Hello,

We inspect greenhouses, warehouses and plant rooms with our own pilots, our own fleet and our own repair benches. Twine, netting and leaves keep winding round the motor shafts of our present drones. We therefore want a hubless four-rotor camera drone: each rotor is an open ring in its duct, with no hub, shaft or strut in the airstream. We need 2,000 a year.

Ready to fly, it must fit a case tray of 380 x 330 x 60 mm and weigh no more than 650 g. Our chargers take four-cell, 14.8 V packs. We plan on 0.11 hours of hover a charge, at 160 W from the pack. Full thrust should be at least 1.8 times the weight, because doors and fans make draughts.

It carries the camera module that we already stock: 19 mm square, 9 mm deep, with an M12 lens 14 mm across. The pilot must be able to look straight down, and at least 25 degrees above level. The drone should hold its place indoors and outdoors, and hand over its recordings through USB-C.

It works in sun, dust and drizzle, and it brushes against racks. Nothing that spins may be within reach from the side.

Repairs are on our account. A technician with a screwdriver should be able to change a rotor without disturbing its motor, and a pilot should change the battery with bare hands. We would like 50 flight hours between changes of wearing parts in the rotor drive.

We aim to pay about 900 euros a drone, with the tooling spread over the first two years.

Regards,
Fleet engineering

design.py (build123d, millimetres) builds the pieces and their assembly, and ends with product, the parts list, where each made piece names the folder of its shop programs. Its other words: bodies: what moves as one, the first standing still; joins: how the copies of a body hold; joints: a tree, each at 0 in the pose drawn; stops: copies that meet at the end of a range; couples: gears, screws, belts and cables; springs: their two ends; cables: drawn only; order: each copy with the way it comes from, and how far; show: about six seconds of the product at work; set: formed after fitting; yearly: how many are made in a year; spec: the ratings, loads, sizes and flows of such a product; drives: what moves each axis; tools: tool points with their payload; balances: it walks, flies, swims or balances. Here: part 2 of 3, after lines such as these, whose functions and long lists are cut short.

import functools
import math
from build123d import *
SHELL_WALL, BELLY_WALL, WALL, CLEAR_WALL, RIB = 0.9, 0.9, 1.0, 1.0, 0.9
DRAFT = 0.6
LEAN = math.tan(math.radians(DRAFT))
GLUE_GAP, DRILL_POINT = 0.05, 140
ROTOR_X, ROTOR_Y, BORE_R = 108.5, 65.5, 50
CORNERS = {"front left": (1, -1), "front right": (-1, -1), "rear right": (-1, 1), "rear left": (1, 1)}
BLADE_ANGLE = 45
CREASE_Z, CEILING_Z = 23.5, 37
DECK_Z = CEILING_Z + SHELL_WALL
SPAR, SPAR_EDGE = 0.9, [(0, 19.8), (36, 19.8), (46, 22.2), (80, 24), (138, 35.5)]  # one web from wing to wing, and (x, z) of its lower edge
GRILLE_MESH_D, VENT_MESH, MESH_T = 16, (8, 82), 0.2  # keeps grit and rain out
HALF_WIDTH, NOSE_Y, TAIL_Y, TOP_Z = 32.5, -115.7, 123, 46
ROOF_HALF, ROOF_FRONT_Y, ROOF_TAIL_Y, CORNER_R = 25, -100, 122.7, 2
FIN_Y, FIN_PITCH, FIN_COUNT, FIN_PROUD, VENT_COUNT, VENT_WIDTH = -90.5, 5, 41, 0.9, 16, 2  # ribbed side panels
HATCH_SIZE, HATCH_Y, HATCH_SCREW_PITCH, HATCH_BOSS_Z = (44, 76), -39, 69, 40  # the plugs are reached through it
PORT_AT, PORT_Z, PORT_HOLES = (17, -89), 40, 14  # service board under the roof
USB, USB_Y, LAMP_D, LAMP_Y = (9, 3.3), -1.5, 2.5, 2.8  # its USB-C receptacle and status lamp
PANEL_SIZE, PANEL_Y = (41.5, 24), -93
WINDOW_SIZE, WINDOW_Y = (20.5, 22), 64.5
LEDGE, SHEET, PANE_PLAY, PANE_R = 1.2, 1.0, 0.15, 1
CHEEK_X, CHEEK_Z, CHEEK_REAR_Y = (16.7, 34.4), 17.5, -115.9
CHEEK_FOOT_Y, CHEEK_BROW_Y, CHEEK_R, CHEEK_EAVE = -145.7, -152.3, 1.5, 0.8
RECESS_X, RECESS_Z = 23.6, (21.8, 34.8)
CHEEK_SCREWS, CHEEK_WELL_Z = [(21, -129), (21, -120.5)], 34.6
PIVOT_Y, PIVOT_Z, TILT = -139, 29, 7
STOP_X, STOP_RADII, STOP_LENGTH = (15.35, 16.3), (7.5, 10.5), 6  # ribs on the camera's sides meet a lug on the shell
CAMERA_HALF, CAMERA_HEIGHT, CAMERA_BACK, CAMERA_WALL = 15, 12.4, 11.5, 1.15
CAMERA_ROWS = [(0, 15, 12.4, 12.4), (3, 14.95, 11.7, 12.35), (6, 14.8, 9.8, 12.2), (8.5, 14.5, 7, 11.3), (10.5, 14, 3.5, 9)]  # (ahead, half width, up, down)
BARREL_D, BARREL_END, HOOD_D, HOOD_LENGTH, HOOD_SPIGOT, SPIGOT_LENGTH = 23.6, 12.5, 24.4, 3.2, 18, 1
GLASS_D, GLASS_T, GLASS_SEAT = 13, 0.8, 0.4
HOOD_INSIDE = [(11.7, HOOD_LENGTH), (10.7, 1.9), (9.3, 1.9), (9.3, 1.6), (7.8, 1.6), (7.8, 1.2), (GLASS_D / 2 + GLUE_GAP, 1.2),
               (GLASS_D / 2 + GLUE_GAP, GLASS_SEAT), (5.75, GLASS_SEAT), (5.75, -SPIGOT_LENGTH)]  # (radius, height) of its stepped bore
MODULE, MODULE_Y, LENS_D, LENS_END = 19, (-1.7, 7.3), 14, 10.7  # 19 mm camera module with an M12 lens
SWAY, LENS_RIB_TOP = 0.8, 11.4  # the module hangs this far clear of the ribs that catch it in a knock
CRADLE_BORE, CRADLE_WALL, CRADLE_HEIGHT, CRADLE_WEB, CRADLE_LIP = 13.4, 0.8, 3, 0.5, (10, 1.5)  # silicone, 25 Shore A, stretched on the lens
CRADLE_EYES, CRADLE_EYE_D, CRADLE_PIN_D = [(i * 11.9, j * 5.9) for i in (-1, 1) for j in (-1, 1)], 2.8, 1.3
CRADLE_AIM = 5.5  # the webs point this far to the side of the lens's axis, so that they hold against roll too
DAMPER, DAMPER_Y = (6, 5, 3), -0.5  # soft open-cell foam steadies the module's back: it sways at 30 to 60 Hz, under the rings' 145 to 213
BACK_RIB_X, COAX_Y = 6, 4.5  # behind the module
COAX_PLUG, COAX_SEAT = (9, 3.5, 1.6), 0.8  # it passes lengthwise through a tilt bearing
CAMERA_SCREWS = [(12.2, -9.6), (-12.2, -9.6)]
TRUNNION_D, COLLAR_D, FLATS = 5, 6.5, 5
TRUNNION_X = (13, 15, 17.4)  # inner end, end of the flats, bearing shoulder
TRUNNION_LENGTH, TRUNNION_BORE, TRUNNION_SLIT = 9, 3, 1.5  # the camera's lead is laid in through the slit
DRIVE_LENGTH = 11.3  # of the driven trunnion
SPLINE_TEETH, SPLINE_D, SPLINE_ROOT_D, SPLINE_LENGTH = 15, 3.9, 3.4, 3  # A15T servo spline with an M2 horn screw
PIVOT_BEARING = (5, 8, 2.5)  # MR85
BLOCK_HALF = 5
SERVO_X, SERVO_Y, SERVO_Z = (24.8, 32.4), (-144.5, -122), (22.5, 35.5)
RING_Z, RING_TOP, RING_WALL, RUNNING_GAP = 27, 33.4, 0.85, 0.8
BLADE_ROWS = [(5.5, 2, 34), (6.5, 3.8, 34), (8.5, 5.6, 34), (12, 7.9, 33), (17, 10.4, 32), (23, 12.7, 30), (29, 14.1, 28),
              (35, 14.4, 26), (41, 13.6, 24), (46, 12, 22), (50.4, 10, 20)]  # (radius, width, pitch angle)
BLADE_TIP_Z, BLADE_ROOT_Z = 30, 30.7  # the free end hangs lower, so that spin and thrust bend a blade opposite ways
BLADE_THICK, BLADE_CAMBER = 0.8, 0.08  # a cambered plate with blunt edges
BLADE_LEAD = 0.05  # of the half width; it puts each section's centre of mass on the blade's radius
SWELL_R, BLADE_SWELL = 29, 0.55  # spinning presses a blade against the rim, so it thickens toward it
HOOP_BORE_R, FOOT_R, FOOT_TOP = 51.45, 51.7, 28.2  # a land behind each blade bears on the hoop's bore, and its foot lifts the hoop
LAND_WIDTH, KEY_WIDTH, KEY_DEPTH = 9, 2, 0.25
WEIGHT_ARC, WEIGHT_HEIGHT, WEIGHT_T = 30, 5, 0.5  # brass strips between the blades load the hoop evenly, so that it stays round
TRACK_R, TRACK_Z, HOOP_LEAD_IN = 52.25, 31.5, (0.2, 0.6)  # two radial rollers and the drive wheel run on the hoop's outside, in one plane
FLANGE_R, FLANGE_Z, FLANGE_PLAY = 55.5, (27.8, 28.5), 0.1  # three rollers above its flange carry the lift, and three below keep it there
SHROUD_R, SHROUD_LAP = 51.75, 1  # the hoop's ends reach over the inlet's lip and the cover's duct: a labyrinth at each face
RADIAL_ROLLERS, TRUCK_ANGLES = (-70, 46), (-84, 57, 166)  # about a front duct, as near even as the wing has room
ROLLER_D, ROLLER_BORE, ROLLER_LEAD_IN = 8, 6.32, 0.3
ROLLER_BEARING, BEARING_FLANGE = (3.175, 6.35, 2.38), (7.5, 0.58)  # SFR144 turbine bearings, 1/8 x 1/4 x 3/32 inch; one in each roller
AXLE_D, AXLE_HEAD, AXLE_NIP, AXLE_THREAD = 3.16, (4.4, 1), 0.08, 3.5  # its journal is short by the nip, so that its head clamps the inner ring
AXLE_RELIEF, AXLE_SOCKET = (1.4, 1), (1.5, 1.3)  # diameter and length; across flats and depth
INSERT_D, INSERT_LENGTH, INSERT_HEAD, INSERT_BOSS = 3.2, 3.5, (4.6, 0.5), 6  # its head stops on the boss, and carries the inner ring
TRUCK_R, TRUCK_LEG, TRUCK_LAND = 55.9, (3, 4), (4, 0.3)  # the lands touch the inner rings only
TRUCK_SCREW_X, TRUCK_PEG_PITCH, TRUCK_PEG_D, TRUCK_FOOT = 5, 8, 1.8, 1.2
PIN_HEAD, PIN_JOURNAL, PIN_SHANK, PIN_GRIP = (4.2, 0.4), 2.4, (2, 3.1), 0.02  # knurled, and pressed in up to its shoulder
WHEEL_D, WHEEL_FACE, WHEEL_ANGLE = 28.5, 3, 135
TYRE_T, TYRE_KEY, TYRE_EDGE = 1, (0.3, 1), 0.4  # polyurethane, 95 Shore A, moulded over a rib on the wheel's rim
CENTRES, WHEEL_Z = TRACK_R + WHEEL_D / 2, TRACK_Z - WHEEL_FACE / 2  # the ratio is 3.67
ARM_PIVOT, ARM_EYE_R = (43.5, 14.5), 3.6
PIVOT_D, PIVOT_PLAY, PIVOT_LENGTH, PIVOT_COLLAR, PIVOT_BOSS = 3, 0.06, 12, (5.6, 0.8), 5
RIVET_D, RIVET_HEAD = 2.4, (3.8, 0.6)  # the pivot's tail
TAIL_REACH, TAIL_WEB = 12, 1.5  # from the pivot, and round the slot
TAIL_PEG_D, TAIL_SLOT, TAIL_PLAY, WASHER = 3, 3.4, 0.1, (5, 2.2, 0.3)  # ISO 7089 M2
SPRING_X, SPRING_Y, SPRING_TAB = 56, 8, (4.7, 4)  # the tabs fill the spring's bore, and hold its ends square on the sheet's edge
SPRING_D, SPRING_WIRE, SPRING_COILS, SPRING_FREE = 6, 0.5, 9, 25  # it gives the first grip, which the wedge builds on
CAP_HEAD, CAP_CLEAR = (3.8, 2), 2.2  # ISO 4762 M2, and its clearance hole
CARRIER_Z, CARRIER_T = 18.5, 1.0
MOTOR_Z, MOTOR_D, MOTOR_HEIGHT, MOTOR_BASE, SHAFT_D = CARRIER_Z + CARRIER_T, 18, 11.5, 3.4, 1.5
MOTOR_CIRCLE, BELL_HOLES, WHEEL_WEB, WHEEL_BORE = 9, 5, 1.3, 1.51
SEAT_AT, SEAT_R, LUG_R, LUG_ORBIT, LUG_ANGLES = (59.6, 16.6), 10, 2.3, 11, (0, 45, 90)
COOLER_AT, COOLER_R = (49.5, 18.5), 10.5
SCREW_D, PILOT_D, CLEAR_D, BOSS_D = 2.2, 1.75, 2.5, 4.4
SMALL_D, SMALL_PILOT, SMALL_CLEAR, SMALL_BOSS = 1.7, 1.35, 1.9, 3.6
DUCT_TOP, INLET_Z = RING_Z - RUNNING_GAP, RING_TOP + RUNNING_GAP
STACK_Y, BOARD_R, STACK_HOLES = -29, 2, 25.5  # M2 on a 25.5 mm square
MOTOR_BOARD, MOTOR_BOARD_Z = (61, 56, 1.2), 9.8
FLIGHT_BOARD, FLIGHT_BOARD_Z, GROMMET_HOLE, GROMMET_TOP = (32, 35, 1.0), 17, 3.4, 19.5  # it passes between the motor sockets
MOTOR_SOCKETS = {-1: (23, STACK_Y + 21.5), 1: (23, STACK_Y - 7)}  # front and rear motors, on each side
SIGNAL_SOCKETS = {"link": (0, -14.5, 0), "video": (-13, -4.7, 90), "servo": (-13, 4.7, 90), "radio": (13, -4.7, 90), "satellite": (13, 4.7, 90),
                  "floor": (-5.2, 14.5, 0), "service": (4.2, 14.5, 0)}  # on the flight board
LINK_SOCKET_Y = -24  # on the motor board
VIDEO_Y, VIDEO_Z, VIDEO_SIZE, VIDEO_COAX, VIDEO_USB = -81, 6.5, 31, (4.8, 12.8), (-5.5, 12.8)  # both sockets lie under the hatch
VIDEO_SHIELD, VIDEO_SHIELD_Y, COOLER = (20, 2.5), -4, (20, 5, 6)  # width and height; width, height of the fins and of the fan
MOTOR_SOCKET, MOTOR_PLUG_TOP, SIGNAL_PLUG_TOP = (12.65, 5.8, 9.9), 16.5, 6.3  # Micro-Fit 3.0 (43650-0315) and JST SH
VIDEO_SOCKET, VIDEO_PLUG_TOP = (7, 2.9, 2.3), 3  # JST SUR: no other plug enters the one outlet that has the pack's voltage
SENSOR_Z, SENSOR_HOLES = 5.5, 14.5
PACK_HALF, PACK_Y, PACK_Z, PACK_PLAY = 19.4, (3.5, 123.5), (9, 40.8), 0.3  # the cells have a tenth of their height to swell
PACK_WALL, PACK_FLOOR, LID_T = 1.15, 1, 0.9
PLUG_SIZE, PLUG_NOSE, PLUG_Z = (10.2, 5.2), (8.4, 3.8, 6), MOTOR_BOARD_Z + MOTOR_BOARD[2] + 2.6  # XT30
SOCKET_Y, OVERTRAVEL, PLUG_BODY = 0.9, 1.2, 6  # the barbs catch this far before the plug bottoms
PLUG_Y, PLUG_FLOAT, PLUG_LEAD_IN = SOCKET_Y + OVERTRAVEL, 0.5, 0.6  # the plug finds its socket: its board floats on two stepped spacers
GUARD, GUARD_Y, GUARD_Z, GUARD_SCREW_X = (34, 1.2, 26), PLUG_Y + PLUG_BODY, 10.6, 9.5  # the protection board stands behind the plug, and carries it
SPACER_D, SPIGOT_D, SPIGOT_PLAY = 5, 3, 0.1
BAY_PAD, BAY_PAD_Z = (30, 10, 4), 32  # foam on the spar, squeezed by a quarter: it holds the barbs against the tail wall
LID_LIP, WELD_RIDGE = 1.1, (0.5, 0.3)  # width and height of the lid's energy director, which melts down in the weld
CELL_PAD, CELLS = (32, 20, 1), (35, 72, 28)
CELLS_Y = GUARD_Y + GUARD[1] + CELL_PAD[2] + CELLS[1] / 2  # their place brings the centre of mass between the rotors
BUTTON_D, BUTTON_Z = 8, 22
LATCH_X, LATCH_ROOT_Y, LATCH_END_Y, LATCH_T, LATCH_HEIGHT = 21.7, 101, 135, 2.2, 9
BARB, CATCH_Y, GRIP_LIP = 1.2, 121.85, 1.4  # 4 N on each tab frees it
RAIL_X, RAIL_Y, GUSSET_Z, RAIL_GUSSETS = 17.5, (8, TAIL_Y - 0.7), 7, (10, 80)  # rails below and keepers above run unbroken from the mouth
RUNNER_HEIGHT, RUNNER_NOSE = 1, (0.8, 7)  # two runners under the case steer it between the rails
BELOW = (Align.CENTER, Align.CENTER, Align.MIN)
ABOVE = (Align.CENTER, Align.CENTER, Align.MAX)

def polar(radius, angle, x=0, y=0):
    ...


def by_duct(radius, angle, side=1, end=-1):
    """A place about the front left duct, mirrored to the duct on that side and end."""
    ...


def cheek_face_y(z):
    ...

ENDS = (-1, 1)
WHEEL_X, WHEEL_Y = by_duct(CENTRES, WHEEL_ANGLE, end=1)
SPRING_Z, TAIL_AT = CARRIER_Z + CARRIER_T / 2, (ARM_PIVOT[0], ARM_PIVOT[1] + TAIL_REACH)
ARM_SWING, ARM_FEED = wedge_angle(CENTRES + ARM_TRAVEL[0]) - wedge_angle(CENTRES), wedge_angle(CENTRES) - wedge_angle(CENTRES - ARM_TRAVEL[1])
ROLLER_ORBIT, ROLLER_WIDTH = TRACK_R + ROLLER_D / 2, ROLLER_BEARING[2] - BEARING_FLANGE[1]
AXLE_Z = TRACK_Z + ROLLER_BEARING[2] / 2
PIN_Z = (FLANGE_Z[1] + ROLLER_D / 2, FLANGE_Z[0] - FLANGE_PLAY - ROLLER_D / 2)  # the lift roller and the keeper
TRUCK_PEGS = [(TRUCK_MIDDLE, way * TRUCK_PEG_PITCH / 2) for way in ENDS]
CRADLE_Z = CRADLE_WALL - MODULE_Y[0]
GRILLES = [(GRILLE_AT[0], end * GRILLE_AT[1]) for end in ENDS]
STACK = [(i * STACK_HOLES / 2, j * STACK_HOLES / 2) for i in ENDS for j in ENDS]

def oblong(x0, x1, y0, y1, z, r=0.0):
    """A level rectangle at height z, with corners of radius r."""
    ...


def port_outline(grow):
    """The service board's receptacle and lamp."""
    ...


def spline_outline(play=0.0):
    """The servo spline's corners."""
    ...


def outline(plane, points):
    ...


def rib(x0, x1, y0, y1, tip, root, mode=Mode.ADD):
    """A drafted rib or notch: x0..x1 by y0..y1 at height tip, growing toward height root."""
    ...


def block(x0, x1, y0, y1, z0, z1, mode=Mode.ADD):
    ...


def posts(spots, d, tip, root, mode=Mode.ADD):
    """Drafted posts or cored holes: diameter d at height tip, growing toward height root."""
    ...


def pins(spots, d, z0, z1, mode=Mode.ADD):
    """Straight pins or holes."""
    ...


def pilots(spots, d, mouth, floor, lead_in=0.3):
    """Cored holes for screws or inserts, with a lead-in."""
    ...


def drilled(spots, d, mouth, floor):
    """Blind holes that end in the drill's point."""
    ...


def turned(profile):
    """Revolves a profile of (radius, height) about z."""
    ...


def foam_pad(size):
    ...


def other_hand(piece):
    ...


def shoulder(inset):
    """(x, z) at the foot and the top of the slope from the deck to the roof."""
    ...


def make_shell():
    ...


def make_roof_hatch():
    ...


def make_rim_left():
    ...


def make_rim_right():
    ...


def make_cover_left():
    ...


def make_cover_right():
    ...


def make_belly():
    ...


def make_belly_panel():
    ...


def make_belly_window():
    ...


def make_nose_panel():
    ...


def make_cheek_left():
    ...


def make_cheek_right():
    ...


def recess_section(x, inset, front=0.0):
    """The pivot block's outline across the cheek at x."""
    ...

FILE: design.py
@functools.cache
def make_pivot_block_left():
    """Lines the cheek's recess and carries a tilt bearing, which the trunnion's shoulder keeps in its seat."""
    x0, back = CHEEK_X[0] + 0.2, RECESS_X - 1.2
    seat, (_, bearing_d, bearing_width) = TRUNNION_X[2], PIVOT_BEARING
    axis = Location((0, PIVOT_Y, PIVOT_Z), (0, 90, 0))
    with BuildPart() as liner:
        loft([recess_section(x0, 0), recess_section(RECESS_X, 0.07)], ruled=True)
        loft([recess_section(x0, RIB, 1), recess_section(back, RIB + 0.07, 1)], ruled=True, mode=Mode.SUBTRACT)
        y = cheek_face_y(RECESS_Z[0])
        loft([outline(Plane.YZ.offset(x), [(y - 0.9 + g, RECESS_Z[0] + g), (y + 0.5, RECESS_Z[0] + g), (y + 0.5, RECESS_Z[0] + RIB + g), (y - 0.9 + g, RECESS_Z[0] + RIB + g)])
              for x, g in ((x0, 0), (RECESS_X, 0.07))], ruled=True)
        block(back, RECESS_X, CHEEK_FOOT_Y + 0.8, PIVOT_Y + BLOCK_HALF - 0.1, CHEEK_Z + WALL + 0.2, RECESS_Z[0] + 0.3)
        seat_half = bearing_d / 2 + WALL
        loft([outline(Plane.YZ.offset(x), [(PIVOT_Y + dy, PIVOT_Z + dz) for dy, dz in ((-half, 2 - half), (2 - half, -half), (BLOCK_HALF - 0.5, -half),
                                                                                      (BLOCK_HALF - 0.5, BLOCK_HALF + 0.3), (-half, BLOCK_HALF + 0.3))])
              for x, half in ((x0, seat_half), (back + 0.3, seat_half + 0.07))], ruled=True)
        with Locations(axis):
            pilots([(0, 0)], bearing_d - 0.09, x0, seat + bearing_width)
            pins([(0, 0)], bearing_d - 1, seat, RECESS_X, Mode.SUBTRACT)
    return liner.part


def make_pivot_block_right():
    return other_hand(make_pivot_block_left())


# ---------------------------------------------------------------- camera (origin on the tilt axis; halves are drawn along z, lens up)

def camera_sections(inset):
    rows = CAMERA_ROWS if not inset else [(ahead - inset * (ahead / CAMERA_ROWS[-1][0]) ** 2, half - inset, up - inset * (1 + ahead / 25), down - inset)
                                          for ahead, half, up, down in CAMERA_ROWS]
    return [oblong(-half, half, -down, up, ahead, 2.5 - inset) for ahead, half, up, down in rows]


def trunnion_notches(depth):
    for way in ENDS:
        block(way * (TRUNNION_X[0] - 0.5), way * (CAMERA_HALF + 1), -COLLAR_D / 2 - 0.05, COLLAR_D / 2 + 0.05, 0, depth, Mode.SUBTRACT)


def stop_ribs(up, length):
    for way in ENDS:
        block(way * (CAMERA_HALF - 0.8), way * STOP_X[1], *[up * r for r in STOP_RADII], 0, length)


def corner_bosses(root, mode):
    """The screws' bosses, which fill the housing's two lower corners."""
    for x, y in CAMERA_SCREWS:
        way = math.copysign(1, x)
        loft([oblong(x - way * r, way * 2 * CAMERA_HALF, y + r, -2 * CAMERA_HEIGHT, z, r) for z, r in ((0, SMALL_BOSS / 2), (root, SMALL_BOSS / 2 + abs(root) * LEAN))],
             ruled=True, mode=mode)


def eye_ribs(z, root, mode):
    """Ribs on the side walls, whose ends at z shut the cradle's eyes in."""
    for x, y in CRADLE_EYES:
        rib(x - math.copysign(CRADLE_PIN_D / 2 + 0.5, x), math.copysign(CAMERA_HALF, x), y - RIB / 2, y + RIB / 2, z, root, mode)


def make_camera_front():
    cradle_top = CRADLE_Z + CRADLE_HEIGHT
    with BuildPart() as room:
        loft(camera_sections(CAMERA_WALL))
        posts([(0, 0)], BARREL_D - 2 * CAMERA_WALL, BARREL_END - CAMERA_WALL, 0)
        corner_bosses(BARREL_END, Mode.SUBTRACT)
        eye_ribs(cradle_top, BARREL_END, Mode.SUBTRACT)
    with BuildPart() as lens_rib:
        stop_r = LENS_D / 2 + SWAY
        loft([oblong(stop_r + lead_in, BARREL_D / 2 - 0.5, -half, half, z)
              for z, lead_in, half in ((cradle_top + SWAY, 0.08, RIB / 2), (LENS_RIB_TOP, 0, RIB / 2 + 0.08))], ruled=True)
    with BuildPart() as front:
        loft(camera_sections(0))
        posts([(0, 0)], BARREL_D, BARREL_END, 0)
        stop_ribs(1, STOP_LENGTH / 2)
        add(room.part, mode=Mode.SUBTRACT)
        pins([(0, 0)], HOOD_SPIGOT + 2 * GLUE_GAP, 0, BARREL_END, Mode.SUBTRACT)
        with PolarLocations(0, 4, 45):
            add(lens_rib.part)
        pilots(CAMERA_SCREWS, SMALL_PILOT, 0, 5.2)
        trunnion_notches(FLATS / 2)
    return front.part


def camera_back_sections(inset):
    rows = [(0, 0), (inset * 0.6 + 0.8 - CAMERA_BACK, 0.1), (inset - CAMERA_BACK, 0.9 - 0.4 * inset)]
    return [oblong(g + inset - CAMERA_HALF, CAMERA_HALF - inset - g, g + inset - CAMERA_HEIGHT, CAMERA_HEIGHT - inset - g, z, 2.5 - inset) for z, g in rows]


def make_camera_back():
    with BuildPart() as room:
        loft(camera_back_sections(CAMERA_WALL), ruled=True)
        corner_bosses(-CAMERA_BACK, Mode.SUBTRACT)
        eye_ribs(0, -CAMERA_BACK, Mode.SUBTRACT)
    with BuildPart() as back:
        loft(camera_back_sections(0), ruled=True)
        stop_ribs(-1, -STOP_LENGTH)
        add(room.part, mode=Mode.SUBTRACT)
        for way in ENDS:
            block(way * BACK_RIB_X, way * (BACK_RIB_X + RIB), -MODULE / 3, 0, 0.5 - CAMERA_BACK, -MODULE_Y[1] - SWAY)
        posts(CRADLE_EYES, CRADLE_EYE_D - 0.6, CRADLE_Z, 0.5 - CAMERA_BACK)
        pins(CRADLE_EYES, CRADLE_PIN_D, CRADLE_Z, CRADLE_Z + CRADLE_HEIGHT - 0.5)
        with Locations(*[(x, y, CRADLE_Z + CRADLE_HEIGHT - 0.5) for x, y in CRADLE_EYES]):
            Cone(CRADLE_PIN_D / 2, CRADLE_PIN_D / 2 - 0.2, 0.4, align=BELOW)
        posts(CAMERA_SCREWS, SMALL_CLEAR, -CAMERA_BACK, 0, Mode.SUBTRACT)
        trunnion_notches(-FLATS / 2)
    return back.part


def make_lens_hood():
    spigot = HOOD_SPIGOT / 2
    with BuildPart() as hood:
        with BuildSketch(Plane.XZ):
            Polygon((spigot - 0.3, -SPIGOT_LENGTH), (spigot, 0.3 - SPIGOT_LENGTH), (spigot, 0), (HOOD_D / 2, 0), (HOOD_D / 2, HOOD_LENGTH), *HOOD_INSIDE, align=None)
        revolve(axis=Axis.Z)
    return hood.part


def trunnion_blank(length):
    """Journal and collar; the camera's halves clamp the collar's two flats."""
    _, flat_end, collar = [x - TRUNNION_X[0] for x in TRUNNION_X]
    with BuildPart() as blank:
        Cylinder(COLLAR_D / 2, collar, align=BELOW)
        Cylinder(TRUNNION_D / 2, length, align=BELOW)
        chamfer(blank.edges().sort_by(Axis.Z)[-1], 0.3)
        for way in ENDS:
            block(-COLLAR_D, COLLAR_D, way * FLATS / 2, way * COLLAR_D, 0, flat_end, Mode.SUBTRACT)
    return blank.part


def make_trunnion():
    """The idle one, which passes the camera's lead."""
    blank = trunnion_blank(TRUNNION_LENGTH)
    with BuildPart() as trunnion:
        add(blank)
        pins([(0, 0)], TRUNNION_BORE, 0, TRUNNION_LENGTH, Mode.SUBTRACT)
        block(0, COLLAR_D, -TRUNNION_SLIT / 2, TRUNNION_SLIT / 2, 0, TRUNNION_LENGTH, Mode.SUBTRACT)
    return trunnion.part


def make_drive_trunnion():
    """The servo's horn: the screw draws its spline home."""
    blank = trunnion_blank(DRIVE_LENGTH)
    with BuildPart() as trunnion:
        add(blank)
        pins([(0, 0)], CAP_CLEAR, 0, DRIVE_LENGTH, Mode.SUBTRACT)
        extrude(outline(Plane.XY.offset(DRIVE_LENGTH), spline_outline()), SPLINE_LENGTH, dir=(0, 0, -1), mode=Mode.SUBTRACT)
    return trunnion.part


def make_camera_damper():
    return foam_pad(DAMPER)


def make_camera_cradle():
    """A collar on the lens, clocked by a lip under the module, hangs by four soft webs from pins in the camera's back."""
    collar_r, (lip_width, lip) = CRADLE_BORE / 2 + CRADLE_WALL, CRADLE_LIP
    with BuildPart() as cradle:
        with BuildSketch(Plane.XY.offset(CRADLE_Z)):
            for x, y in CRADLE_EYES:
                run = x - math.copysign(CRADLE_AIM, x)
                with Locations(Pos(x - run / 2, y / 2) * Rot(0, 0, math.degrees(math.atan2(y, run)))):
                    Rectangle(math.hypot(run, y), CRADLE_WEB)
            with Locations(*CRADLE_EYES):
                Circle(CRADLE_EYE_D / 2)
                Circle(CRADLE_PIN_D / 2, mode=Mode.SUBTRACT)
            Circle(collar_r)
        extrude(amount=CRADLE_HEIGHT)
        pins([(0, 0)], 2 * collar_r, -MODULE_Y[0], CRADLE_Z)
        block(-lip_width / 2, lip_width / 2, -MODULE / 2 - CRADLE_WALL, 0, -MODULE_Y[0], CRADLE_Z)
        block(-lip_width / 2, lip_width / 2, -MODULE / 2 - CRADLE_WALL, -MODULE / 2, -MODULE_Y[0] - lip, CRADLE_Z)
        pins([(0, 0)], CRADLE_BORE, -MODULE_Y[0], CRADLE_Z + CRADLE_HEIGHT, Mode.SUBTRACT)
    return cradle.part


# ---------------------------------------------------------------- rotors and drives (origin on their axes, at the belly's level)

def blade_height(radius):
    return BLADE_TIP_Z + (BLADE_ROOT_Z - BLADE_TIP_Z) * (radius - BLADE_ROWS[0][0]) / (BLADE_ROWS[-1][0] - BLADE_ROWS[0][0])


def blade_point(radius, width, pitch, across, up=0.0):
    """A place on a blade's cambered mean line, or up from it; across runs from -1 at the trailing edge to 1 at the leading one, toward +y."""
    y, slope = (across + BLADE_LEAD) * width / 2, math.radians(pitch)
    camber = BLADE_CAMBER / math.cos(slope) ** 2
    rise = math.tan(slope) - 4 * camber * across
    return Vector(radius, y, blade_height(radius) + y * math.tan(slope) + camber * width * (1 / 3 - across ** 2) + up * math.hypot(1, rise))


def blade_section(radius, width, pitch):
    swell = BLADE_SWELL * max(0, radius - SWELL_R) / (BORE_R - SWELL_R)
    rows = [(across, BLADE_THICK + swell * (1 - across ** 2)) for across in (-1, -0.5, 0, 0.5, 1)]
    upper, lower = ([blade_point(radius, width, pitch, across, way * thick / 2) for across, thick in rows[::way]] for way in (1, -1))
    return Face(Wire([Edge.make_spline(upper), Edge.make_line(upper[-1], lower[0]), Edge.make_spline(lower), Edge.make_line(lower[-1], upper[0])]))

@functools.cache
def make_rotor_anticlockwise():
    rim_r, land_r = BORE_R + RING_WALL, HOOP_BORE_R - GLUE_GAP
    lean = (RING_TOP - FOOT_TOP) * LEAN
    with BuildPart() as land:
        with BuildSketch(Plane.XZ):
            Polygon((rim_r - 0.3, RING_Z), (FOOT_R, RING_Z), (FOOT_R, FOOT_TOP), (land_r + lean / 2, FOOT_TOP), (land_r - lean / 2, RING_TOP - 0.3),
                    (land_r - 0.3, RING_TOP), (rim_r - 0.3, RING_TOP), align=None)
        revolve(axis=Axis.Z)
        rib(BORE_R - 1, FOOT_R + 1, -LAND_WIDTH / 2, LAND_WIDTH / 2, RING_TOP, RING_Z, Mode.INTERSECT)
    with BuildPart() as rotor:
        with BuildSketch(Plane.XZ):
            Polygon((BORE_R + 0.04, RING_Z), (rim_r + lean, RING_Z), (rim_r + lean, FOOT_TOP), (rim_r, RING_TOP), (BORE_R, RING_TOP),
                    (BORE_R, BLADE_ROOT_Z), align=None)
        revolve(axis=Axis.Z)
        blade = loft([blade_section(*row) for row in BLADE_ROWS], mode=Mode.PRIVATE)
        with PolarLocations(0, 4):
            add([blade, land.part])
        with PolarLocations(0, 2):
            block(rim_r, land_r + KEY_DEPTH, GLUE_GAP - KEY_WIDTH / 2, KEY_WIDTH / 2 - GLUE_GAP, FOOT_TOP, FOOT_TOP + 2.5)
        # Seats for the counterweights; the open pockets beside them take balancing putty
        for way in ENDS:
            with PolarLocations(0, 4, 45 + way * (WEIGHT_ARC / 2 + 0.65)):
                block(rim_r - 0.3, land_r - 0.15, -0.5, 0.5, RING_Z, FOOT_TOP + 2.5)
    return rotor.part


def make_rotor_clockwise():
    return other_hand(make_rotor_anticlockwise())


def make_counterweight():
    """It starts on +x, and lies against the hoop's bore."""
    with BuildPart() as weight:
        with BuildSketch(Plane.XZ):
            with Locations((HOOP_BORE_R - GLUE_GAP - WEIGHT_T / 2, RING_TOP - WEIGHT_HEIGHT / 2)):
                Rectangle(WEIGHT_T, WEIGHT_HEIGHT)
        revolve(axis=Axis.Z, revolution_arc=WEIGHT_ARC)
    return weight.part


def make_ring_hoop():
    low, high, (cone, cone_length) = DUCT_TOP - SHROUD_LAP, INLET_Z + SHROUD_LAP, HOOP_LEAD_IN
    with BuildPart() as hoop:
        turned([(SHROUD_R, low), (TRACK_R, low), (TRACK_R, FLANGE_Z[0]), (FLANGE_R, FLANGE_Z[0]), (FLANGE_R, FLANGE_Z[1]), (TRACK_R, FLANGE_Z[1]),
                (TRACK_R, high - cone_length), (TRACK_R - cone, high), (SHROUD_R, high), (SHROUD_R, RING_TOP), (HOOP_BORE_R, RING_TOP), (HOOP_BORE_R, FOOT_TOP),
                (SHROUD_R, FOOT_TOP)])
        block(-HOOP_BORE_R - KEY_DEPTH, HOOP_BORE_R + KEY_DEPTH, -KEY_WIDTH / 2, KEY_WIDTH / 2, FOOT_TOP, RING_TOP, Mode.SUBTRACT)
    return hoop.part


def wheel_rim():
    """(radius, height) up the face between wheel and tyre."""
    r, (key, key_width) = WHEEL_D / 2 - TYRE_T, TYRE_KEY
    return [(r - key, WHEEL_Z), (r - key, TRACK_Z - key_width / 2), (r, TRACK_Z - key_width / 2), (r, TRACK_Z + key_width / 2),
            (r - key, TRACK_Z + key_width / 2), (r - key, WHEEL_Z + WHEEL_FACE)]


def make_drive_wheel():
    bell_top, rim = MOTOR_Z + MOTOR_HEIGHT, wheel_rim()
    web_top, inside = bell_top + WHEEL_WEB, rim[0][0] - WALL
    with BuildPart() as wheel:
        turned([(0, bell_top), (inside, bell_top), (inside, WHEEL_Z), *rim, (inside, WHEEL_Z + WHEEL_FACE), (inside, web_top), (0, web_top)])
        pilots([(0, 0)], WHEEL_BORE, bell_top, web_top)
        pins([(way * BELL_HOLES / 2, 0) for way in ENDS], 2.1, bell_top, web_top, Mode.SUBTRACT)
        pins([polar(7.4, 30 + 60 * k) for k in range(6)], 4.6, bell_top, web_top, Mode.SUBTRACT)  # cooling air for the windings
    return wheel.part


def make_drive_tyre():
    r, top = WHEEL_D / 2, WHEEL_Z + WHEEL_FACE
    with BuildPart() as tyre:
        turned([*wheel_rim(), (r - TYRE_EDGE, top), (r, top - TYRE_EDGE), (r, WHEEL_Z + TYRE_EDGE), (r - TYRE_EDGE, WHEEL_Z)])
    return tyre.part


def roller_profile():
    """(radius, height) from the bore, round the free end and the tread; the tread lies in the plane of the balls."""
    r, bore = ROLLER_D / 2, ROLLER_BORE / 2
    return [(bore, 0), (r - 0.3, 0), (r, BEARING_FLANGE[1]), (r, ROLLER_WIDTH), (bore + ROLLER_LEAD_IN / 2, ROLLER_WIDTH), (bore, ROLLER_WIDTH - ROLLER_LEAD_IN)]


def make_guide_roller():
    """z = 0 on its bearing's plain face."""
    with BuildPart() as roller:
        turned(roller_profile())
    return roller.part


def make_axle_screw():
    """z = 0 on the insert's head; its own head is up."""
    (head_d, head), (neck_d, neck), (flats, depth) = AXLE_HEAD, AXLE_RELIEF, AXLE_SOCKET
    r, seat = AXLE_D / 2, ROLLER_BEARING[2]
    top = seat + head
    with BuildPart() as axle:
        turned([(0, -AXLE_THREAD), (0.7, -AXLE_THREAD), (1, 0.3 - AXLE_THREAD), (1, AXLE_NIP - neck), (neck_d / 2, AXLE_NIP - neck), (neck_d / 2, AXLE_NIP),
                (r - 0.2, AXLE_NIP), (r, AXLE_NIP + 0.3), (r, seat), (head_d / 2, seat), (head_d / 2, top), (0, top)])
        drilled([(0, 0)], flats, top, top - depth - 0.3)
        with BuildSketch(Plane.XY.offset(top)):
            RegularPolygon(flats / 2, 6, major_radius=False)
        extrude(amount=-depth, mode=Mode.SUBTRACT)
    return axle.part


def roller_pin_profile():
    """(radius, height) from the tip to the head's rim; z = 0 on the shoulder."""
    (shank_d, shank), (head_d, head), r = PIN_SHANK, PIN_HEAD, AXLE_D / 2
    grip = (shank_d + PIN_GRIP) / 2
    return [(grip - 0.2, -shank), (grip, 0.4 - shank), (grip, 0), (r - 0.15, 0), (r, 0.3), (r, PIN_JOURNAL), (head_d / 2, PIN_JOURNAL), (head_d / 2, PIN_JOURNAL + head)]


def make_roller_pin():
    profile = roller_pin_profile()
    with BuildPart() as pin:
        turned([(0, profile[0][1]), *profile, (0, profile[-1][1])])
    return pin.part


def make_roller_truck(pilot=True):
    """It hangs from the deck by two pegs and a screw, and holds a roller on each side of the hoop's flange. x = 0 on the lands; +x points away from the duct."""
    (thick, width), (land_d, land) = TRUCK_LEG, TRUCK_LAND
    back, foot_half = land + thick, (TRUCK_PEG_PITCH + thick) / 2
    with BuildPart() as truck:
        with BuildSketch(Plane.YZ.offset(land)):
            with Locations((0, PIN_Z[1])):
                Circle(width / 2)
                Rectangle(width, CEILING_Z - PIN_Z[1], align=(Align.CENTER, Align.MIN))
            with Locations((0, CEILING_Z)):
                Rectangle(2 * foot_half, TRUCK_FOOT, align=(Align.CENTER, Align.MAX))
        extrude(amount=thick)
        with BuildSketch(Plane.YZ.offset(back)):
            with Locations((0, CEILING_Z)):
                Rectangle(SMALL_BOSS, CEILING_Z - PIN_Z[0] - 1.2, align=(Align.CENTER, Align.MAX))
        extrude(amount=TRUCK_SCREW_X + SMALL_BOSS / 2 - back, taper=DRAFT)
        pins(TRUCK_PEGS, TRUCK_PEG_D, CEILING_Z, DECK_Z - 0.2)
        with Locations(*[(x, y, DECK_Z - 0.2) for x, y in TRUCK_PEGS]):
            Cone(TRUCK_PEG_D / 2, TRUCK_PEG_D / 2 - 0.3, 0.4, align=BELOW)
        with Locations(*[Location((0, 0, z), (0, 90, 0)) for z in PIN_Z]):
            pins([(0, 0)], land_d - 0.1, 0, land)
            pins([(0, 0)], PIN_SHANK[0], 0, back, Mode.SUBTRACT)
        if pilot:
            pins([(TRUCK_SCREW_X, 0)], SMALL_PILOT, PIN_Z[0], CEILING_Z, Mode.SUBTRACT)
    return truck.part


def arm_pivot_profile():
    """(radius, height) from the tail's root to the journal's end; z = 0 under the collar."""
    (collar_d, collar), r = PIVOT_COLLAR, (PIVOT_D - PIVOT_PLAY) / 2
    return [(RIVET_D / 2, 0), (collar_d / 2, 0), (collar_d / 2, collar), (r, collar), (r, collar + PIVOT_LENGTH - 0.5), (r - 0.3, collar + PIVOT_LENGTH)]


def make_arm_pivot(riveted=True):
    """Its tail is riveted over under the carrier."""
    (head_d, head), profile = RIVET_HEAD, arm_pivot_profile()
    end = -CARRIER_T - (head if riveted else head * (head_d / RIVET_D) ** 2)
    tail = [(head_d / 2, end), (head_d / 2, -CARRIER_T), (RIVET_D / 2, -CARRIER_T)] if riveted else [(RIVET_D / 2, end)]
    with BuildPart() as pivot:
        turned([(0, end), *tail, *profile, (0, profile[-1][1])])
    return pivot.part


def make_preload_spring():
    return tube(SPRING_D, SPRING_D - 2 * SPRING_WIRE, 2 * SPRING_Y)


def carrier_outline():
    lugs = [polar(LUG_ORBIT, a, *SEAT_AT) for a in LUG_ANGLES]
    seat, (tab, tab_length) = SPRING_D / 2 + 1, SPRING_TAB
    slot, slot_length = Pos(ARM_PIVOT) * Rot(0, 0, (ARM_SWING - ARM_FEED) / 2) * Pos(0, TAIL_REACH), TAIL_PEG_D + TAIL_REACH * math.radians(ARM_SWING + ARM_FEED)
    with BuildSketch() as plate:
        with Locations(SEAT_AT):
            Circle(SEAT_R)
        with Locations(COOLER_AT):
            Circle(COOLER_R)
        with Locations(*lugs):
            Circle(LUG_R)
        with Locations(ARM_PIVOT):
            Circle(ARM_EYE_R)
        with Locations(slot):
            SlotOverall(slot_length + 2 * TAIL_WEB, TAIL_SLOT + 2 * TAIL_WEB)
            SlotOverall(slot_length, TAIL_SLOT, mode=Mode.SUBTRACT)
        # Seat and tab for the spring
        with Locations((SPRING_X, 0)):
            Rectangle(2 * seat, 2 * SPRING_Y, mode=Mode.SUBTRACT)
        half = [(seat, COOLER_AT[1]), (seat, SPRING_Y), (tab / 2, SPRING_Y), (tab / 2, SPRING_Y - tab_length + 1), (tab / 2 - 0.6, SPRING_Y - tab_length)]
        Polygon(*[(SPRING_X - x, y) for x, y in half], *[(SPRING_X + x, y) for x, y in half[::-1]], align=None)
        with Locations(*lugs):
            Circle(0.8, mode=Mode.SUBTRACT)
        with Locations((WHEEL_X, WHEEL_Y)):
            Circle(2.1, mode=Mode.SUBTRACT)
            with PolarLocations(MOTOR_CIRCLE / 2, 4, 45):
                Circle(CAP_CLEAR / 2, mode=Mode.SUBTRACT)
        with Locations(ARM_PIVOT):
            Circle(RIVET_D / 2 + 0.05, mode=Mode.SUBTRACT)
    return plate.sketch


def make_drive_carrier():
    """The motor's arm: a lugged seat, with a round cooling plate beside it. It is turned over for the other hand."""
    with BuildPart() as carrier:
        extrude(carrier_outline(), CARRIER_T)
    return carrier.part


# ---------------------------------------------------------------- battery and boards

def pack_lean(z):
    return (PACK_Z[1] - z) * LEAN


def pack_sections(inset):
    (y0, y1), (z0, z1) = PACK_Y, PACK_Z
    g = lambda z: inset + pack_lean(z)
    return [oblong(g(z) - PACK_HALF - 0.3, PACK_HALF + 0.3 - g(z), y0 + g(z), y1 - g(z), z, CORNER_R - inset) for z in (z0 + min(inset, PACK_FLOOR), z1)]


def make_battery_case():
    outer, side, (rake, nose) = LATCH_X + LATCH_T, PACK_HALF - 0.3, RUNNER_NOSE
    y0, y1, x = PACK_Y[0] + 2, PACK_Y[1] - 1.5, RAIL_X - PACK_PLAY
    runner = [(x - rake - PACK_WALL, y0), (x - rake, y0), (x, y0 + nose), (x, y1), (x - PACK_WALL, y1), (x - PACK_WALL, y0 + nose)]
    # Two latch arms catch behind the tail wall; they are pinched to let go, and their lips give the fingers a hold
    arm = [(side, LATCH_ROOT_Y - 8), (outer, LATCH_ROOT_Y), (outer, CATCH_Y - 6), (outer + BARB, CATCH_Y - 0.9), (outer + BARB, CATCH_Y), (outer, CATCH_Y),
           (outer, LATCH_END_Y - 2.5), (outer + GRIP_LIP, LATCH_END_Y - 1.5), (outer + GRIP_LIP, LATCH_END_Y), (LATCH_X, LATCH_END_Y),
           (LATCH_X, LATCH_ROOT_Y + 0.5), (LATCH_X - 0.8, LATCH_ROOT_Y - 0.5), (side, LATCH_ROOT_Y - 0.5)]
    with BuildPart() as case:
        loft(pack_sections(0), ruled=True)
        for way in ENDS:
            extrude(outline(Plane.XY.offset(PACK_Z[1]), [(way * x, y) for x, y in arm]), LATCH_HEIGHT, dir=(0, 0, -1), taper=DRAFT)
            extrude(outline(Plane.XY.offset(PACK_Z[0]), [(way * x, y) for x, y in runner]), RUNNER_HEIGHT, dir=(0, 0, -1))
        loft(pack_sections(PACK_WALL), ruled=True, mode=Mode.SUBTRACT)
        pins([(0, sum(PACK_Y) / 2)], 4, PACK_Z[0] - RUNNER_HEIGHT, PACK_Z[0])  # pad for the sprue
        # End stop for the cells, and openings for the plug, its board's screws and the button
        y = CELLS_Y + CELLS[1] / 2 + 1
        block(-CELLS[0] / 3, CELLS[0] / 3, y, y + PACK_WALL, PACK_Z[0] + 0.5, PACK_Z[0] + PACK_FLOOR + 3)
        with BuildSketch(Plane.XZ):
            with Locations((0, PLUG_Z)):
                Rectangle(PLUG_SIZE[0] + 2 * PLUG_FLOAT, PLUG_SIZE[1] + 2 * PLUG_FLOAT)
                with GridLocations(2 * GUARD_SCREW_X, 0, 2, 1):
                    Circle(SPIGOT_D / 2 + PLUG_FLOAT)
        extrude(amount=-PACK_Y[0] - 2, mode=Mode.SUBTRACT)
        with Locations(Pos(0, PACK_Y[1], BUTTON_Z) * Rot(90, 0, 0)):
            pins([(0, 0)], BUTTON_D + 2 * GLUE_GAP, 0, 2, Mode.SUBTRACT)
    return case.part


def make_cell_pad():
    return foam_pad(CELL_PAD)


def make_bay_pad():
    return foam_pad(BAY_PAD)


def make_battery_lid():
    """As it lies on the case before welding, on its ridge; the weld lowers it by the ridge's height."""
    (y0, y1), (ridge_width, ridge), half = PACK_Y, WELD_RIDGE, PACK_HALF + 0.3
    z = PACK_Z[1] + ridge
    plan = lambda inset, level: oblong(inset - half, half - inset, y0 + inset, y1 - inset, level, max(CORNER_R - inset, 0.9))
    with BuildPart() as lid:
        for way, mode in ((-1, Mode.ADD), (1, Mode.SUBTRACT)):
            loft([plan(PACK_WALL / 2 + way * 0.03, PACK_Z[1]), plan((PACK_WALL + way * ridge_width) / 2, z)], ruled=True, mode=mode)
        extrude(plan(0, z), LID_T)
        chamfer(lid.faces().sort_by(Axis.Z)[-1].edges(), 0.4)
        for inset, mode in ((PACK_WALL + 0.1, Mode.ADD), (PACK_WALL + 0.1 + RIB, Mode.SUBTRACT)):
            extrude(plan(inset, z), -LID_LIP, mode=mode)
    return lid.part


def board(size, hole):
    with BuildPart() as bare:
        with BuildSketch():
            RectangleRounded(*size[:2], BOARD_R)
            with Locations(*STACK):
                Circle(hole / 2, mode=Mode.SUBTRACT)
        extrude(amount=size[2])
    return bare.part


def make_motor_board():
    return board(MOTOR_BOARD, CLEAR_D)


def make_flight_board():
    return board(FLIGHT_BOARD, GROMMET_HOLE)


# ---------------------------------------------------------------- bought parts

def tube(outer, bore, length, align=BELOW):
    with BuildPart() as ring:
        Cylinder(outer / 2, length, align=align)
        Cylinder(bore / 2, length, align=align, mode=Mode.SUBTRACT)
    return ring.part


def slab(x, y, z):
    with BuildPart() as unit:
        Box(x, y, z, align=BELOW)
    return unit.part


def screw(d, length, head_d, head_height, point=0.0):
    with BuildPart() as part:
        Cylinder(head_d / 2, head_height, align=BELOW)
        fillet(part.edges().sort_by(Axis.Z)[-1], 0.45 * head_height if point else 0.2)
        Cylinder(d / 2, length - point, align=ABOVE)
        if point:
            with Locations((0, 0, -length)):
                Cone(0.1 * d, d / 2, point, align=BELOW)
        with BuildSketch(Plane.XY.offset(head_height)):
            if point:
                Rectangle(0.55 * head_d, 0.5)
                Rectangle(0.5, 0.55 * head_d)
            else:
                RegularPolygon(0.375 * d, 6, major_radius=False)
        extrude(amount=-0.55 * head_height, mode=Mode.SUBTRACT)
    return part.part


def tapping_screw(d, length):
    return screw(d, length, 1.9 * d, 0.83 * d, 0.8 * d)


def cap_screw(length):
    return screw(2, length, *CAP_HEAD)


def bearing_rings(bore, outside, width, flange=None):
    """Inner and outer ring; the shields lie a little below the faces."""
    race = bore + 0.3 * (outside - bore)
    with BuildPart() as outer:
        Cylinder(outside / 2, width, align=BELOW)
        if flange:
            pins([(0, 0)], flange[0], width - flange[1], width)
        pins([(0, 0)], race + 0.08, 0, width, Mode.SUBTRACT)
        for z in (0, width - 0.2):
            pins([(0, 0)], outside - 0.7, z, z + 0.2, Mode.SUBTRACT)
    return tube(race, bore, width), outer.part


MOTOR_HOLES = [polar(MOTOR_CIRCLE / 2, 45 + 90 * k) for k in range(4)]
BELL_TOP = 3
PACK_FRONT = PACK_Y[0] + pack_lean(PLUG_Z)
SPACER_LENGTH = GUARD_Y - PACK_FRONT + SPIGOT_PLAY


def make_insert():
    """z = 0 on its head."""
    with BuildPart() as insert:
        Cylinder(INSERT_HEAD[0] / 2, INSERT_HEAD[1], align=ABOVE)
        Cylinder(INSERT_D / 2, INSERT_LENGTH, align=ABOVE)
        Cylinder(1, INSERT_LENGTH, align=ABOVE, mode=Mode.SUBTRACT)
    return insert.part


def make_motor_stator():
    top = MOTOR_HEIGHT - BELL_TOP - 0.1
    with BuildPart() as stator:
        Cylinder(MOTOR_D / 2 - 1, MOTOR_BASE, align=BELOW)
        Cylinder(3, top, align=BELOW)
        with BuildSketch(Plane.XY.offset(top - 4.4)):
            with PolarLocations(4.8, 9):
                RectangleRounded(4.2, 2.6, 0.5)
        extrude(amount=4)
        pins([(0, 0)], SHAFT_D + 0.04, 0, top, Mode.SUBTRACT)
        pins(MOTOR_HOLES, 2, 0, MOTOR_BASE, Mode.SUBTRACT)
    return stator.part


def make_motor_bell():
    with BuildPart() as bell:
        pins([(0, 0)], MOTOR_D, MOTOR_BASE + 0.3, MOTOR_HEIGHT)
        pins([(0, 0)], 14.4, 0, MOTOR_HEIGHT - BELL_TOP, Mode.SUBTRACT)
        pins([(0, 0)], SHAFT_D, 0.2, MOTOR_HEIGHT + WHEEL_WEB - 0.1)
        pins([(way * BELL_HOLES / 2, 0) for way in ENDS], 2, MOTOR_HEIGHT - BELL_TOP, MOTOR_HEIGHT, Mode.SUBTRACT)
        pins([polar(5.8, 30 + 60 * k) for k in range(6)], 2.4, MOTOR_HEIGHT - BELL_TOP, MOTOR_HEIGHT, Mode.SUBTRACT)
    return bell.part


def make_servo_case():
    with BuildPart() as case:
        block(0, SERVO_X[1] - SERVO_X[0], *[y - PIVOT_Y for y in SERVO_Y], *[z - PIVOT_Z for z in SERVO_Z])
        chamfer(case.edges().filter_by(Axis.X), 0.6)
        with Locations(Rot(0, 90, 0)):
            pins([(0, 0)], SPLINE_D + 0.06, 0, 5.1, Mode.SUBTRACT)
    return case.part


def make_servo_shaft():
    """Along z, from the spline's end."""
    with BuildPart() as shaft:
        extrude(outline(Plane.XY, spline_outline(0.01)), SPLINE_LENGTH + 0.2, dir=(0, 0, 1))
        pins([(0, 0)], SPLINE_D, SPLINE_LENGTH + 0.2, SERVO_X[0] + 5 - TRUNNION_X[0] - DRIVE_LENGTH + SPLINE_LENGTH)
        pins([(0, 0)], 2, 0, 5, Mode.SUBTRACT)
    return shaft.part


def coax_seat(x, y, z0, z1):
    w, l = COAX_PLUG[0] / 2, COAX_PLUG[1] / 2 - 0.01
    block(x - w, x + w, y - l, y + l, z0, z1, Mode.SUBTRACT)


def make_camera_module():
    with BuildPart() as module:
        block(-MODULE / 2, MODULE / 2, -MODULE / 2, MODULE / 2, -MODULE_Y[0], -MODULE_Y[1])
        chamfer(module.edges().filter_by(Axis.Z), 1)
        pins([(0, 0)], LENS_D, 0, LENS_END)
        with Locations((0, 0, LENS_END)):
            Cone(3, 4.5, 0.8, align=ABOVE, mode=Mode.SUBTRACT)
        coax_seat(0, COAX_Y, -MODULE_Y[1], COAX_SEAT - MODULE_Y[1])
    return module.part


def make_video_board():
    (w, h), (x, y) = VIDEO_SHIELD, VIDEO_COAX
    with BuildPart() as unit:
        Box(VIDEO_SIZE, VIDEO_SIZE, SHEET, align=BELOW)
        block(-w / 2, w / 2, VIDEO_SHIELD_Y - w / 2, VIDEO_SHIELD_Y + w / 2, -h, SHEET + h)
        with Locations((x, y, SHEET)):
            Box(COAX_PLUG[0] + 1, COAX_PLUG[1] + 1, COAX_SEAT, align=BELOW)
        coax_seat(x, y, SHEET, SHEET + COAX_SEAT)
        pins(STACK, 2.1, 0, SHEET, Mode.SUBTRACT)
    return unit.part


def make_video_cooler():
    w, fins, fan = COOLER
    with BuildPart() as cooler:
        Box(w, w, fins + fan, align=BELOW)
        with GridLocations(2.7, 0, 7, 1):
            block(-0.95, 0.95, -w, w, 1, fins, Mode.SUBTRACT)
        pins([(0, 0)], w - 1.6, fins, fins + fan, Mode.SUBTRACT)
        pins([(0, 0)], w / 2, fins, fins + fan - 0.5)
        with PolarLocations(0.35 * w, 7):
            with Locations(Pos(0, 0, fins + fan / 2) * Rot(45, 0, 0)):
                Box(0.2 * w + 0.2, 4.5, 0.5, align=(Align.CENTER,) * 3)
    return cooler.part


def make_service_board():
    """z = 0 on the face that lies on the bosses."""
    with BuildPart() as unit:
        Box(12, PORT_HOLES + 4, SHEET, align=ABOVE)
        with BuildSketch():
            port_outline(0)
        extrude(amount=TOP_Z - PORT_Z)
        with BuildSketch(Plane((0, USB_Y, TOP_Z - PORT_Z))):
            SlotOverall(8.34, 2.56)
            Rectangle(6.7, 0.7, mode=Mode.SUBTRACT)
        extrude(amount=-5.5, mode=Mode.SUBTRACT)
        pins([(0, end * PORT_HOLES / 2) for end in ENDS], 2, -SHEET, 0, Mode.SUBTRACT)
    return unit.part


def make_protection_board():
    """y = 0 on the face that carries the plug and two threaded spacers; z = 0 on their line."""
    w, t, h = GUARD
    low, spacers = GUARD_Z - PLUG_Z, [(way * GUARD_SCREW_X, 0) for way in ENDS]
    with BuildPart() as unit:
        block(-w / 2, w / 2, 0, t, low, low + h)
        block(3 - w / 2, w / 2 - 3, -1.5, 0, 5, low + h - 4)
        with Locations(Rot(90, 0, 0)):
            pins(spacers, SPACER_D, 0, SPACER_LENGTH - SPIGOT_PLAY - PACK_WALL)
            pins(spacers, SPIGOT_D, 0, SPACER_LENGTH)
            pins(spacers, 2, 0, SPACER_LENGTH, Mode.SUBTRACT)
    return unit.part


def make_power_button():
    """z = 0 under its bezel."""
    with BuildPart() as button:
        Cylinder(BUTTON_D / 2, 7, align=ABOVE)
        Cylinder(BUTTON_D / 2 + 1, 1, align=BELOW)
        Cylinder(BUTTON_D / 2 - 1, 1.4, align=BELOW)
    return button.part


def disc(d, t):
    with BuildPart() as round_piece:
        Cylinder(d / 2, t, align=BELOW)
    return round_piece.part


def make_floor_sensor():
    with BuildPart() as unit:
        Box(2 * SENSOR_HOLES + 4.5, 14, SHEET, align=BELOW)
        pins([(-3.5, 0)], 6, -3.6, 0)
        block(2, 6.5, -2.5, 2.5, -2.5, 0)
        pins([(way * SENSOR_HOLES, 0) for way in ENDS], 2, 0, SHEET, Mode.SUBTRACT)
    return unit.part


def make_grommet():
    """The stack's soft spacer; z = 0 on the motor board."""
    base = MOTOR_BOARD_Z + MOTOR_BOARD[2]
    with BuildPart() as grommet:
        pins([(0, 0)], 5.4, 0, FLIGHT_BOARD_Z - base)
        pins([(0, 0)], GROMMET_HOLE, 0, GROMMET_TOP - base)
        pins([(0, 0)], 5.4, FLIGHT_BOARD_Z + FLIGHT_BOARD[2] - base, GROMMET_TOP - base)
        pins([(0, 0)], SCREW_D, 0, GROMMET_TOP - base, Mode.SUBTRACT)
    return grommet.part


def socket_and_plug(size, plug_top, wall, grip=0.01):
    """An upright header and its keyed plug, as mated."""
    w, l, h = size
    with BuildPart() as plug:
        block(wall - w / 2, w / 2 - wall, wall - l / 2, l / 2 - wall, h / 4, plug_top)
        block(wall - w / 2, 2 * wall - w / 2, l / 2 - wall, l / 2, h / 4, h)
        block(-w / 2, w / 2, -l / 2, l / 2, h + 0.4, plug_top)
    with BuildPart() as socket:
        Box(w, l, h, align=BELOW)
        block(wall - w / 2, w / 2 - wall, wall + grip - l / 2, l / 2 - wall - grip, h / 4, h, Mode.SUBTRACT)
        block(wall - w / 2, 2 * wall - w / 2, 0, l / 2, h / 4, h, Mode.SUBTRACT)
    return socket.part, plug.part


def make_battery_plug():
    """XT30; y = 0 on the mating face."""
    (w, h), (nose_w, nose_h, nose) = PLUG_SIZE, PLUG_NOSE
    with BuildPart() as plug:
        block(-w / 2, w / 2, 0, PLUG_BODY, -h / 2, h / 2)
        block(-nose_w / 2, nose_w / 2, -nose, 0, -nose_h / 2, nose_h / 2)
        chamfer(plug.faces().sort_by(Axis.Y)[0].edges(), PLUG_LEAD_IN)
        with Locations(Rot(90, 0, 0)):
            pins([(-2.5, 0), (2.5, 0)], 2, 0, nose, Mode.SUBTRACT)
    return plug.part


def make_battery_socket():
    (w, h), (nose_w, nose_h, nose) = PLUG_SIZE, PLUG_NOSE
    with BuildPart() as socket:
        block(-w / 2, w / 2, -13, 0, -h / 2, h / 2)
        block(-nose_w / 2 - 0.1, nose_w / 2 + 0.1, -nose - 0.1, 0, -nose_h / 2 - 0.1, nose_h / 2 + 0.1, Mode.SUBTRACT)
        with Locations(Rot(90, 0, 0)):
            pins([(-2.5, 0), (2.5, 0)], 2, 0.6, nose + 0.1)
    return socket.part


# ---------------------------------------------------------------- places

OVER = Rot(180, 0, 0)
CAMERA = Pos(0, PIVOT_Y, PIVOT_Z) * Rot(90 + TILT, 0, 0)
MOTOR_BOARD_TOP, FLIGHT_BOARD_TOP = MOTOR_BOARD_Z + MOTOR_BOARD[2], FLIGHT_BOARD_Z + FLIGHT_BOARD[2]
ROTORS = [(side * ROTOR_X, end * ROTOR_Y) for side, end in CORNERS.values()]
WHEELS = [by_duct(CENTRES, WHEEL_ANGLE, *corner) for corner in CORNERS.values()]
AXLES = [by_duct(ROLLER_ORBIT, a, *corner) for corner in CORNERS.values() for a in RADIAL_ROLLERS]
TRUCKS = [Pos(*by_duct(TRUCK_R, a, side, end)) * Rot(0, 0, -end * (90 - side * (90 - a))) for side, end in CORNERS.values() for a in TRUCK_ANGLES]
AXLE_SEATS = [Pos(x, y, AXLE_Z) * OVER for x, y in AXLES]
PIN_SEATS = [truck * Pos(0, 0, z) * Rot(0, -90, 0) for truck in TRUCKS for z in PIN_Z]
ROLLER_SEATS = AXLE_SEATS + PIN_SEATS
PIVOTS, TAILS = ([(side * x, end * y) for side, end in CORNERS.values()] for x, y in (ARM_PIVOT, TAIL_AT))
CARRIERS = [Pos(0, 0, SPRING_Z) * Rot(90 - 90 * end, 90 - 90 * side, 0) * Pos(0, 0, -CARRIER_T / 2) for side, end in CORNERS.values()]
RINGS = [Pos(*at) * Rot(0, 0, BLADE_ANGLE) for at in ROTORS]
both_sides = lambda spots: [(side * x, y) for side in (1, -1) for x, y in spots]

def on_shoulder(side):
    """Inside the slope behind the vents, facing inward."""
    (x0, z0), (x1, z1) = shoulder(SHELL_WALL)
    middle = (side * (x0 + x1) / 2, FIN_Y + (VENT_COUNT * FIN_PITCH + RIB) / 2, (z0 + z1) / 2)
    return Plane(middle, x_dir=(side * (x1 - x0), 0, z1 - z0), z_dir=(side * (z0 - z1), 0, x1 - x0)).location


MOTOR_PLUGS = [Pos(side * MOTOR_SOCKETS[end][0], MOTOR_SOCKETS[end][1], MOTOR_BOARD_TOP) for side, end in CORNERS.values()]
SIGNAL = {name: Pos(x, STACK_Y + y, FLIGHT_BOARD_TOP) * Rot(0, 0, turn) for name, (x, y, turn) in SIGNAL_SOCKETS.items()}
LINKS = [SIGNAL.pop("link"), Pos(0, STACK_Y + LINK_SOCKET_Y, MOTOR_BOARD_TOP)]
SERVICE, VIDEO = SIGNAL.pop("service"), SIGNAL.pop("video")
RECORDER = Pos(VIDEO_USB[0], VIDEO_Y + VIDEO_USB[1], VIDEO_Z + SHEET)
SPAR_FACE = SPAR / 2 + (BAY_PAD_Z - SPAR_EDGE[0][1]) * LEAN
COAX_PLUGS = [CAMERA * Pos(0, COAX_Y, COAX_SEAT - MODULE_Y[1]) * OVER, Pos(VIDEO_COAX[0], VIDEO_Y + VIDEO_COAX[1], VIDEO_Z + SHEET)]
COOLER_Y, COOLER_Z = VIDEO_Y + VIDEO_SHIELD_Y, VIDEO_Z + SHEET + VIDEO_SHIELD[1]
BUTTON_Y = PACK_Y[1] - pack_lean(BUTTON_Z)
TRUNNIONS = [CAMERA * Rot(0, side * 90, 0) * Pos(0, 0, TRUNNION_X[0]) * Rot(0, 0, 90) for side in (1, -1)]
TILT_BEARINGS = [Pos(side * TRUNNION_X[2], PIVOT_Y, PIVOT_Z) * Rot(0, side * 90, 0) for side in (1, -1)]
SERVO = Pos(-SERVO_X[0], PIVOT_Y, PIVOT_Z) * Rot(0, 180, 0)

if __name__ == "__main__":
    clockwise, anticlockwise, hoop = make_rotor_clockwise(), make_rotor_anticlockwise(), make_ring_hoop()
    wheel, tyre, stator, bell = make_drive_wheel(), make_drive_tyre(), make_motor_stator(), make_motor_bell()
    carrier, arm_pivot, spring, counterweight = make_drive_carrier(), make_arm_pivot(), make_preload_spring(), make_counterweight()
    roller, truck, roller_pin, axle_screw = make_guide_roller(), make_roller_truck(), make_roller_pin(), make_axle_screw()
    roller_inner, roller_outer = bearing_rings(*ROLLER_BEARING, BEARING_FLANGE)
    tilt_inner, tilt_outer = bearing_rings(*PIVOT_BEARING)
    insert, washer, motor_screw = make_insert(), tube(*WASHER), cap_screw(4)
    case_screw, stack_screw = tapping_screw(SCREW_D, 6.5), tapping_screw(SCREW_D, 16)
    short_screw, long_screw, camera_screw = tapping_screw(SMALL_D, 5), tapping_screw(SMALL_D, 6), tapping_screw(SMALL_D, 16)
    motor_socket, motor_plug = socket_and_plug(MOTOR_SOCKET, MOTOR_PLUG_TOP, 1.4)
    link_socket, link_plug = socket_and_plug((10, 2.9, 4.2), SIGNAL_PLUG_TOP, 0.5)
    service_socket, service_plug = socket_and_plug((8, 2.9, 4.2), SIGNAL_PLUG_TOP, 0.5)
    signal_socket, signal_plug = socket_and_plug((6, 2.9, 4.2), SIGNAL_PLUG_TOP, 0.5)
    recorder_socket, recorder_plug = socket_and_plug((7, 2.9, 4.2), SIGNAL_PLUG_TOP, 0.5)
    video_socket, video_plug = socket_and_plug(VIDEO_SOCKET, VIDEO_PLUG_TOP, 0.5)
    grommet, aerial, coax_plug = make_grommet(), slab(8, 24, 0.4), slab(*COAX_PLUG)
    grille_mesh, vent_mesh = disc(GRILLE_MESH_D, MESH_T), slab(*VENT_MESH, MESH_T)
    assembly = Compound(children=[
        Location() * make_shell(),  # Shell-1
        Pos(0, HATCH_Y, TOP_Z - SHEET) * make_roof_hatch(),  # Roof hatch-1
        *[Pos(x, y, CEILING_Z) * OVER * grille_mesh for x, y in both_sides(GRILLES)],  # Grille mesh
        *[on_shoulder(side) * vent_mesh for side in (1, -1)],  # Vent mesh
        Location() * make_rim_left(),  # Left rim-1
        Location() * make_rim_right(),  # Right rim-1
        Location() * make_cover_left(),  # Left cover-1
        Location() * make_cover_right(),  # Right cover-1
        Location() * make_belly(),  # Belly-1
        Pos(0, PANEL_Y) * make_belly_panel(),  # Belly panel-1
        Pos(0, WINDOW_Y) * make_belly_window(),  # Belly window-1
        Location() * make_nose_panel(),  # Nose panel-1
        Location() * make_cheek_left(),  # Left cheek-1
        Location() * make_cheek_right(),  # Right cheek-1
        Location() * make_pivot_block_left(),  # Left pivot block-1
        Location() * make_pivot_block_right(),  # Right pivot block-1
        CAMERA * make_camera_front(),  # Camera front-1
        CAMERA * make_camera_back(),  # Camera back-1
        CAMERA * Pos(0, 0, BARREL_END) * make_lens_hood(),  # Lens hood-1
        CAMERA * Pos(0, 0, BARREL_END + GLASS_SEAT) * disc(GLASS_D, GLASS_T),  # Lens glass-1
        CAMERA * make_camera_module(),  # Camera module-1
        CAMERA * make_camera_cradle(),  # Camera cradle-1
        CAMERA * Pos(0, DAMPER_Y, -MODULE_Y[1]) * OVER * make_camera_damper(),  # Camera damper-1
        *[place * coax_plug for place in COAX_PLUGS],  # Camera plug
        *[CAMERA * Pos(x, y, -CAMERA_BACK) * OVER * camera_screw for x, y in CAMERA_SCREWS],  # Camera screw
        TRUNNIONS[0] * make_trunnion(),  # Trunnion-1
        TRUNNIONS[1] * make_drive_trunnion(),  # Drive trunnion-1
        TRUNNIONS[1] * OVER * cap_screw(12),  # Horn screw-1
        *[place * tilt_inner for place in TILT_BEARINGS],  # Tilt bearing inner
        *[place * tilt_outer for place in TILT_BEARINGS],  # Tilt bearing outer
        SERVO * make_servo_case(),  # Tilt servo-1
        TRUNNIONS[1] * Pos(0, 0, DRIVE_LENGTH - SPLINE_LENGTH) * make_servo_shaft(),  # Tilt servo shaft-1
        *[Pos(x, y, CHEEK_WELL_Z + WALL) * long_screw for x, y in both_sides(CHEEK_SCREWS)],  # Cheek screw
        *[place * clockwise for place in RINGS[0::2]],  # Clockwise rotor
        *[place * anticlockwise for place in RINGS[1::2]],  # Anticlockwise rotor
        *[place * Rot(0, 0, 45 + 90 * k - WEIGHT_ARC / 2) * counterweight for place in RINGS for k in range(4)],  # Counterweight
        *[place * hoop for place in RINGS],  # Ring hoop
        *[place * roller for place in ROLLER_SEATS],  # Guide roller
        *[place * roller_inner for place in ROLLER_SEATS],  # Roller bearing inner
        *[place * roller_outer for place in ROLLER_SEATS],  # Roller bearing outer
        *[place * insert for place in AXLE_SEATS],  # Insert
        *[place * axle_screw for place in AXLE_SEATS],  # Axle screw
        *[place * truck for place in TRUCKS],  # Roller truck
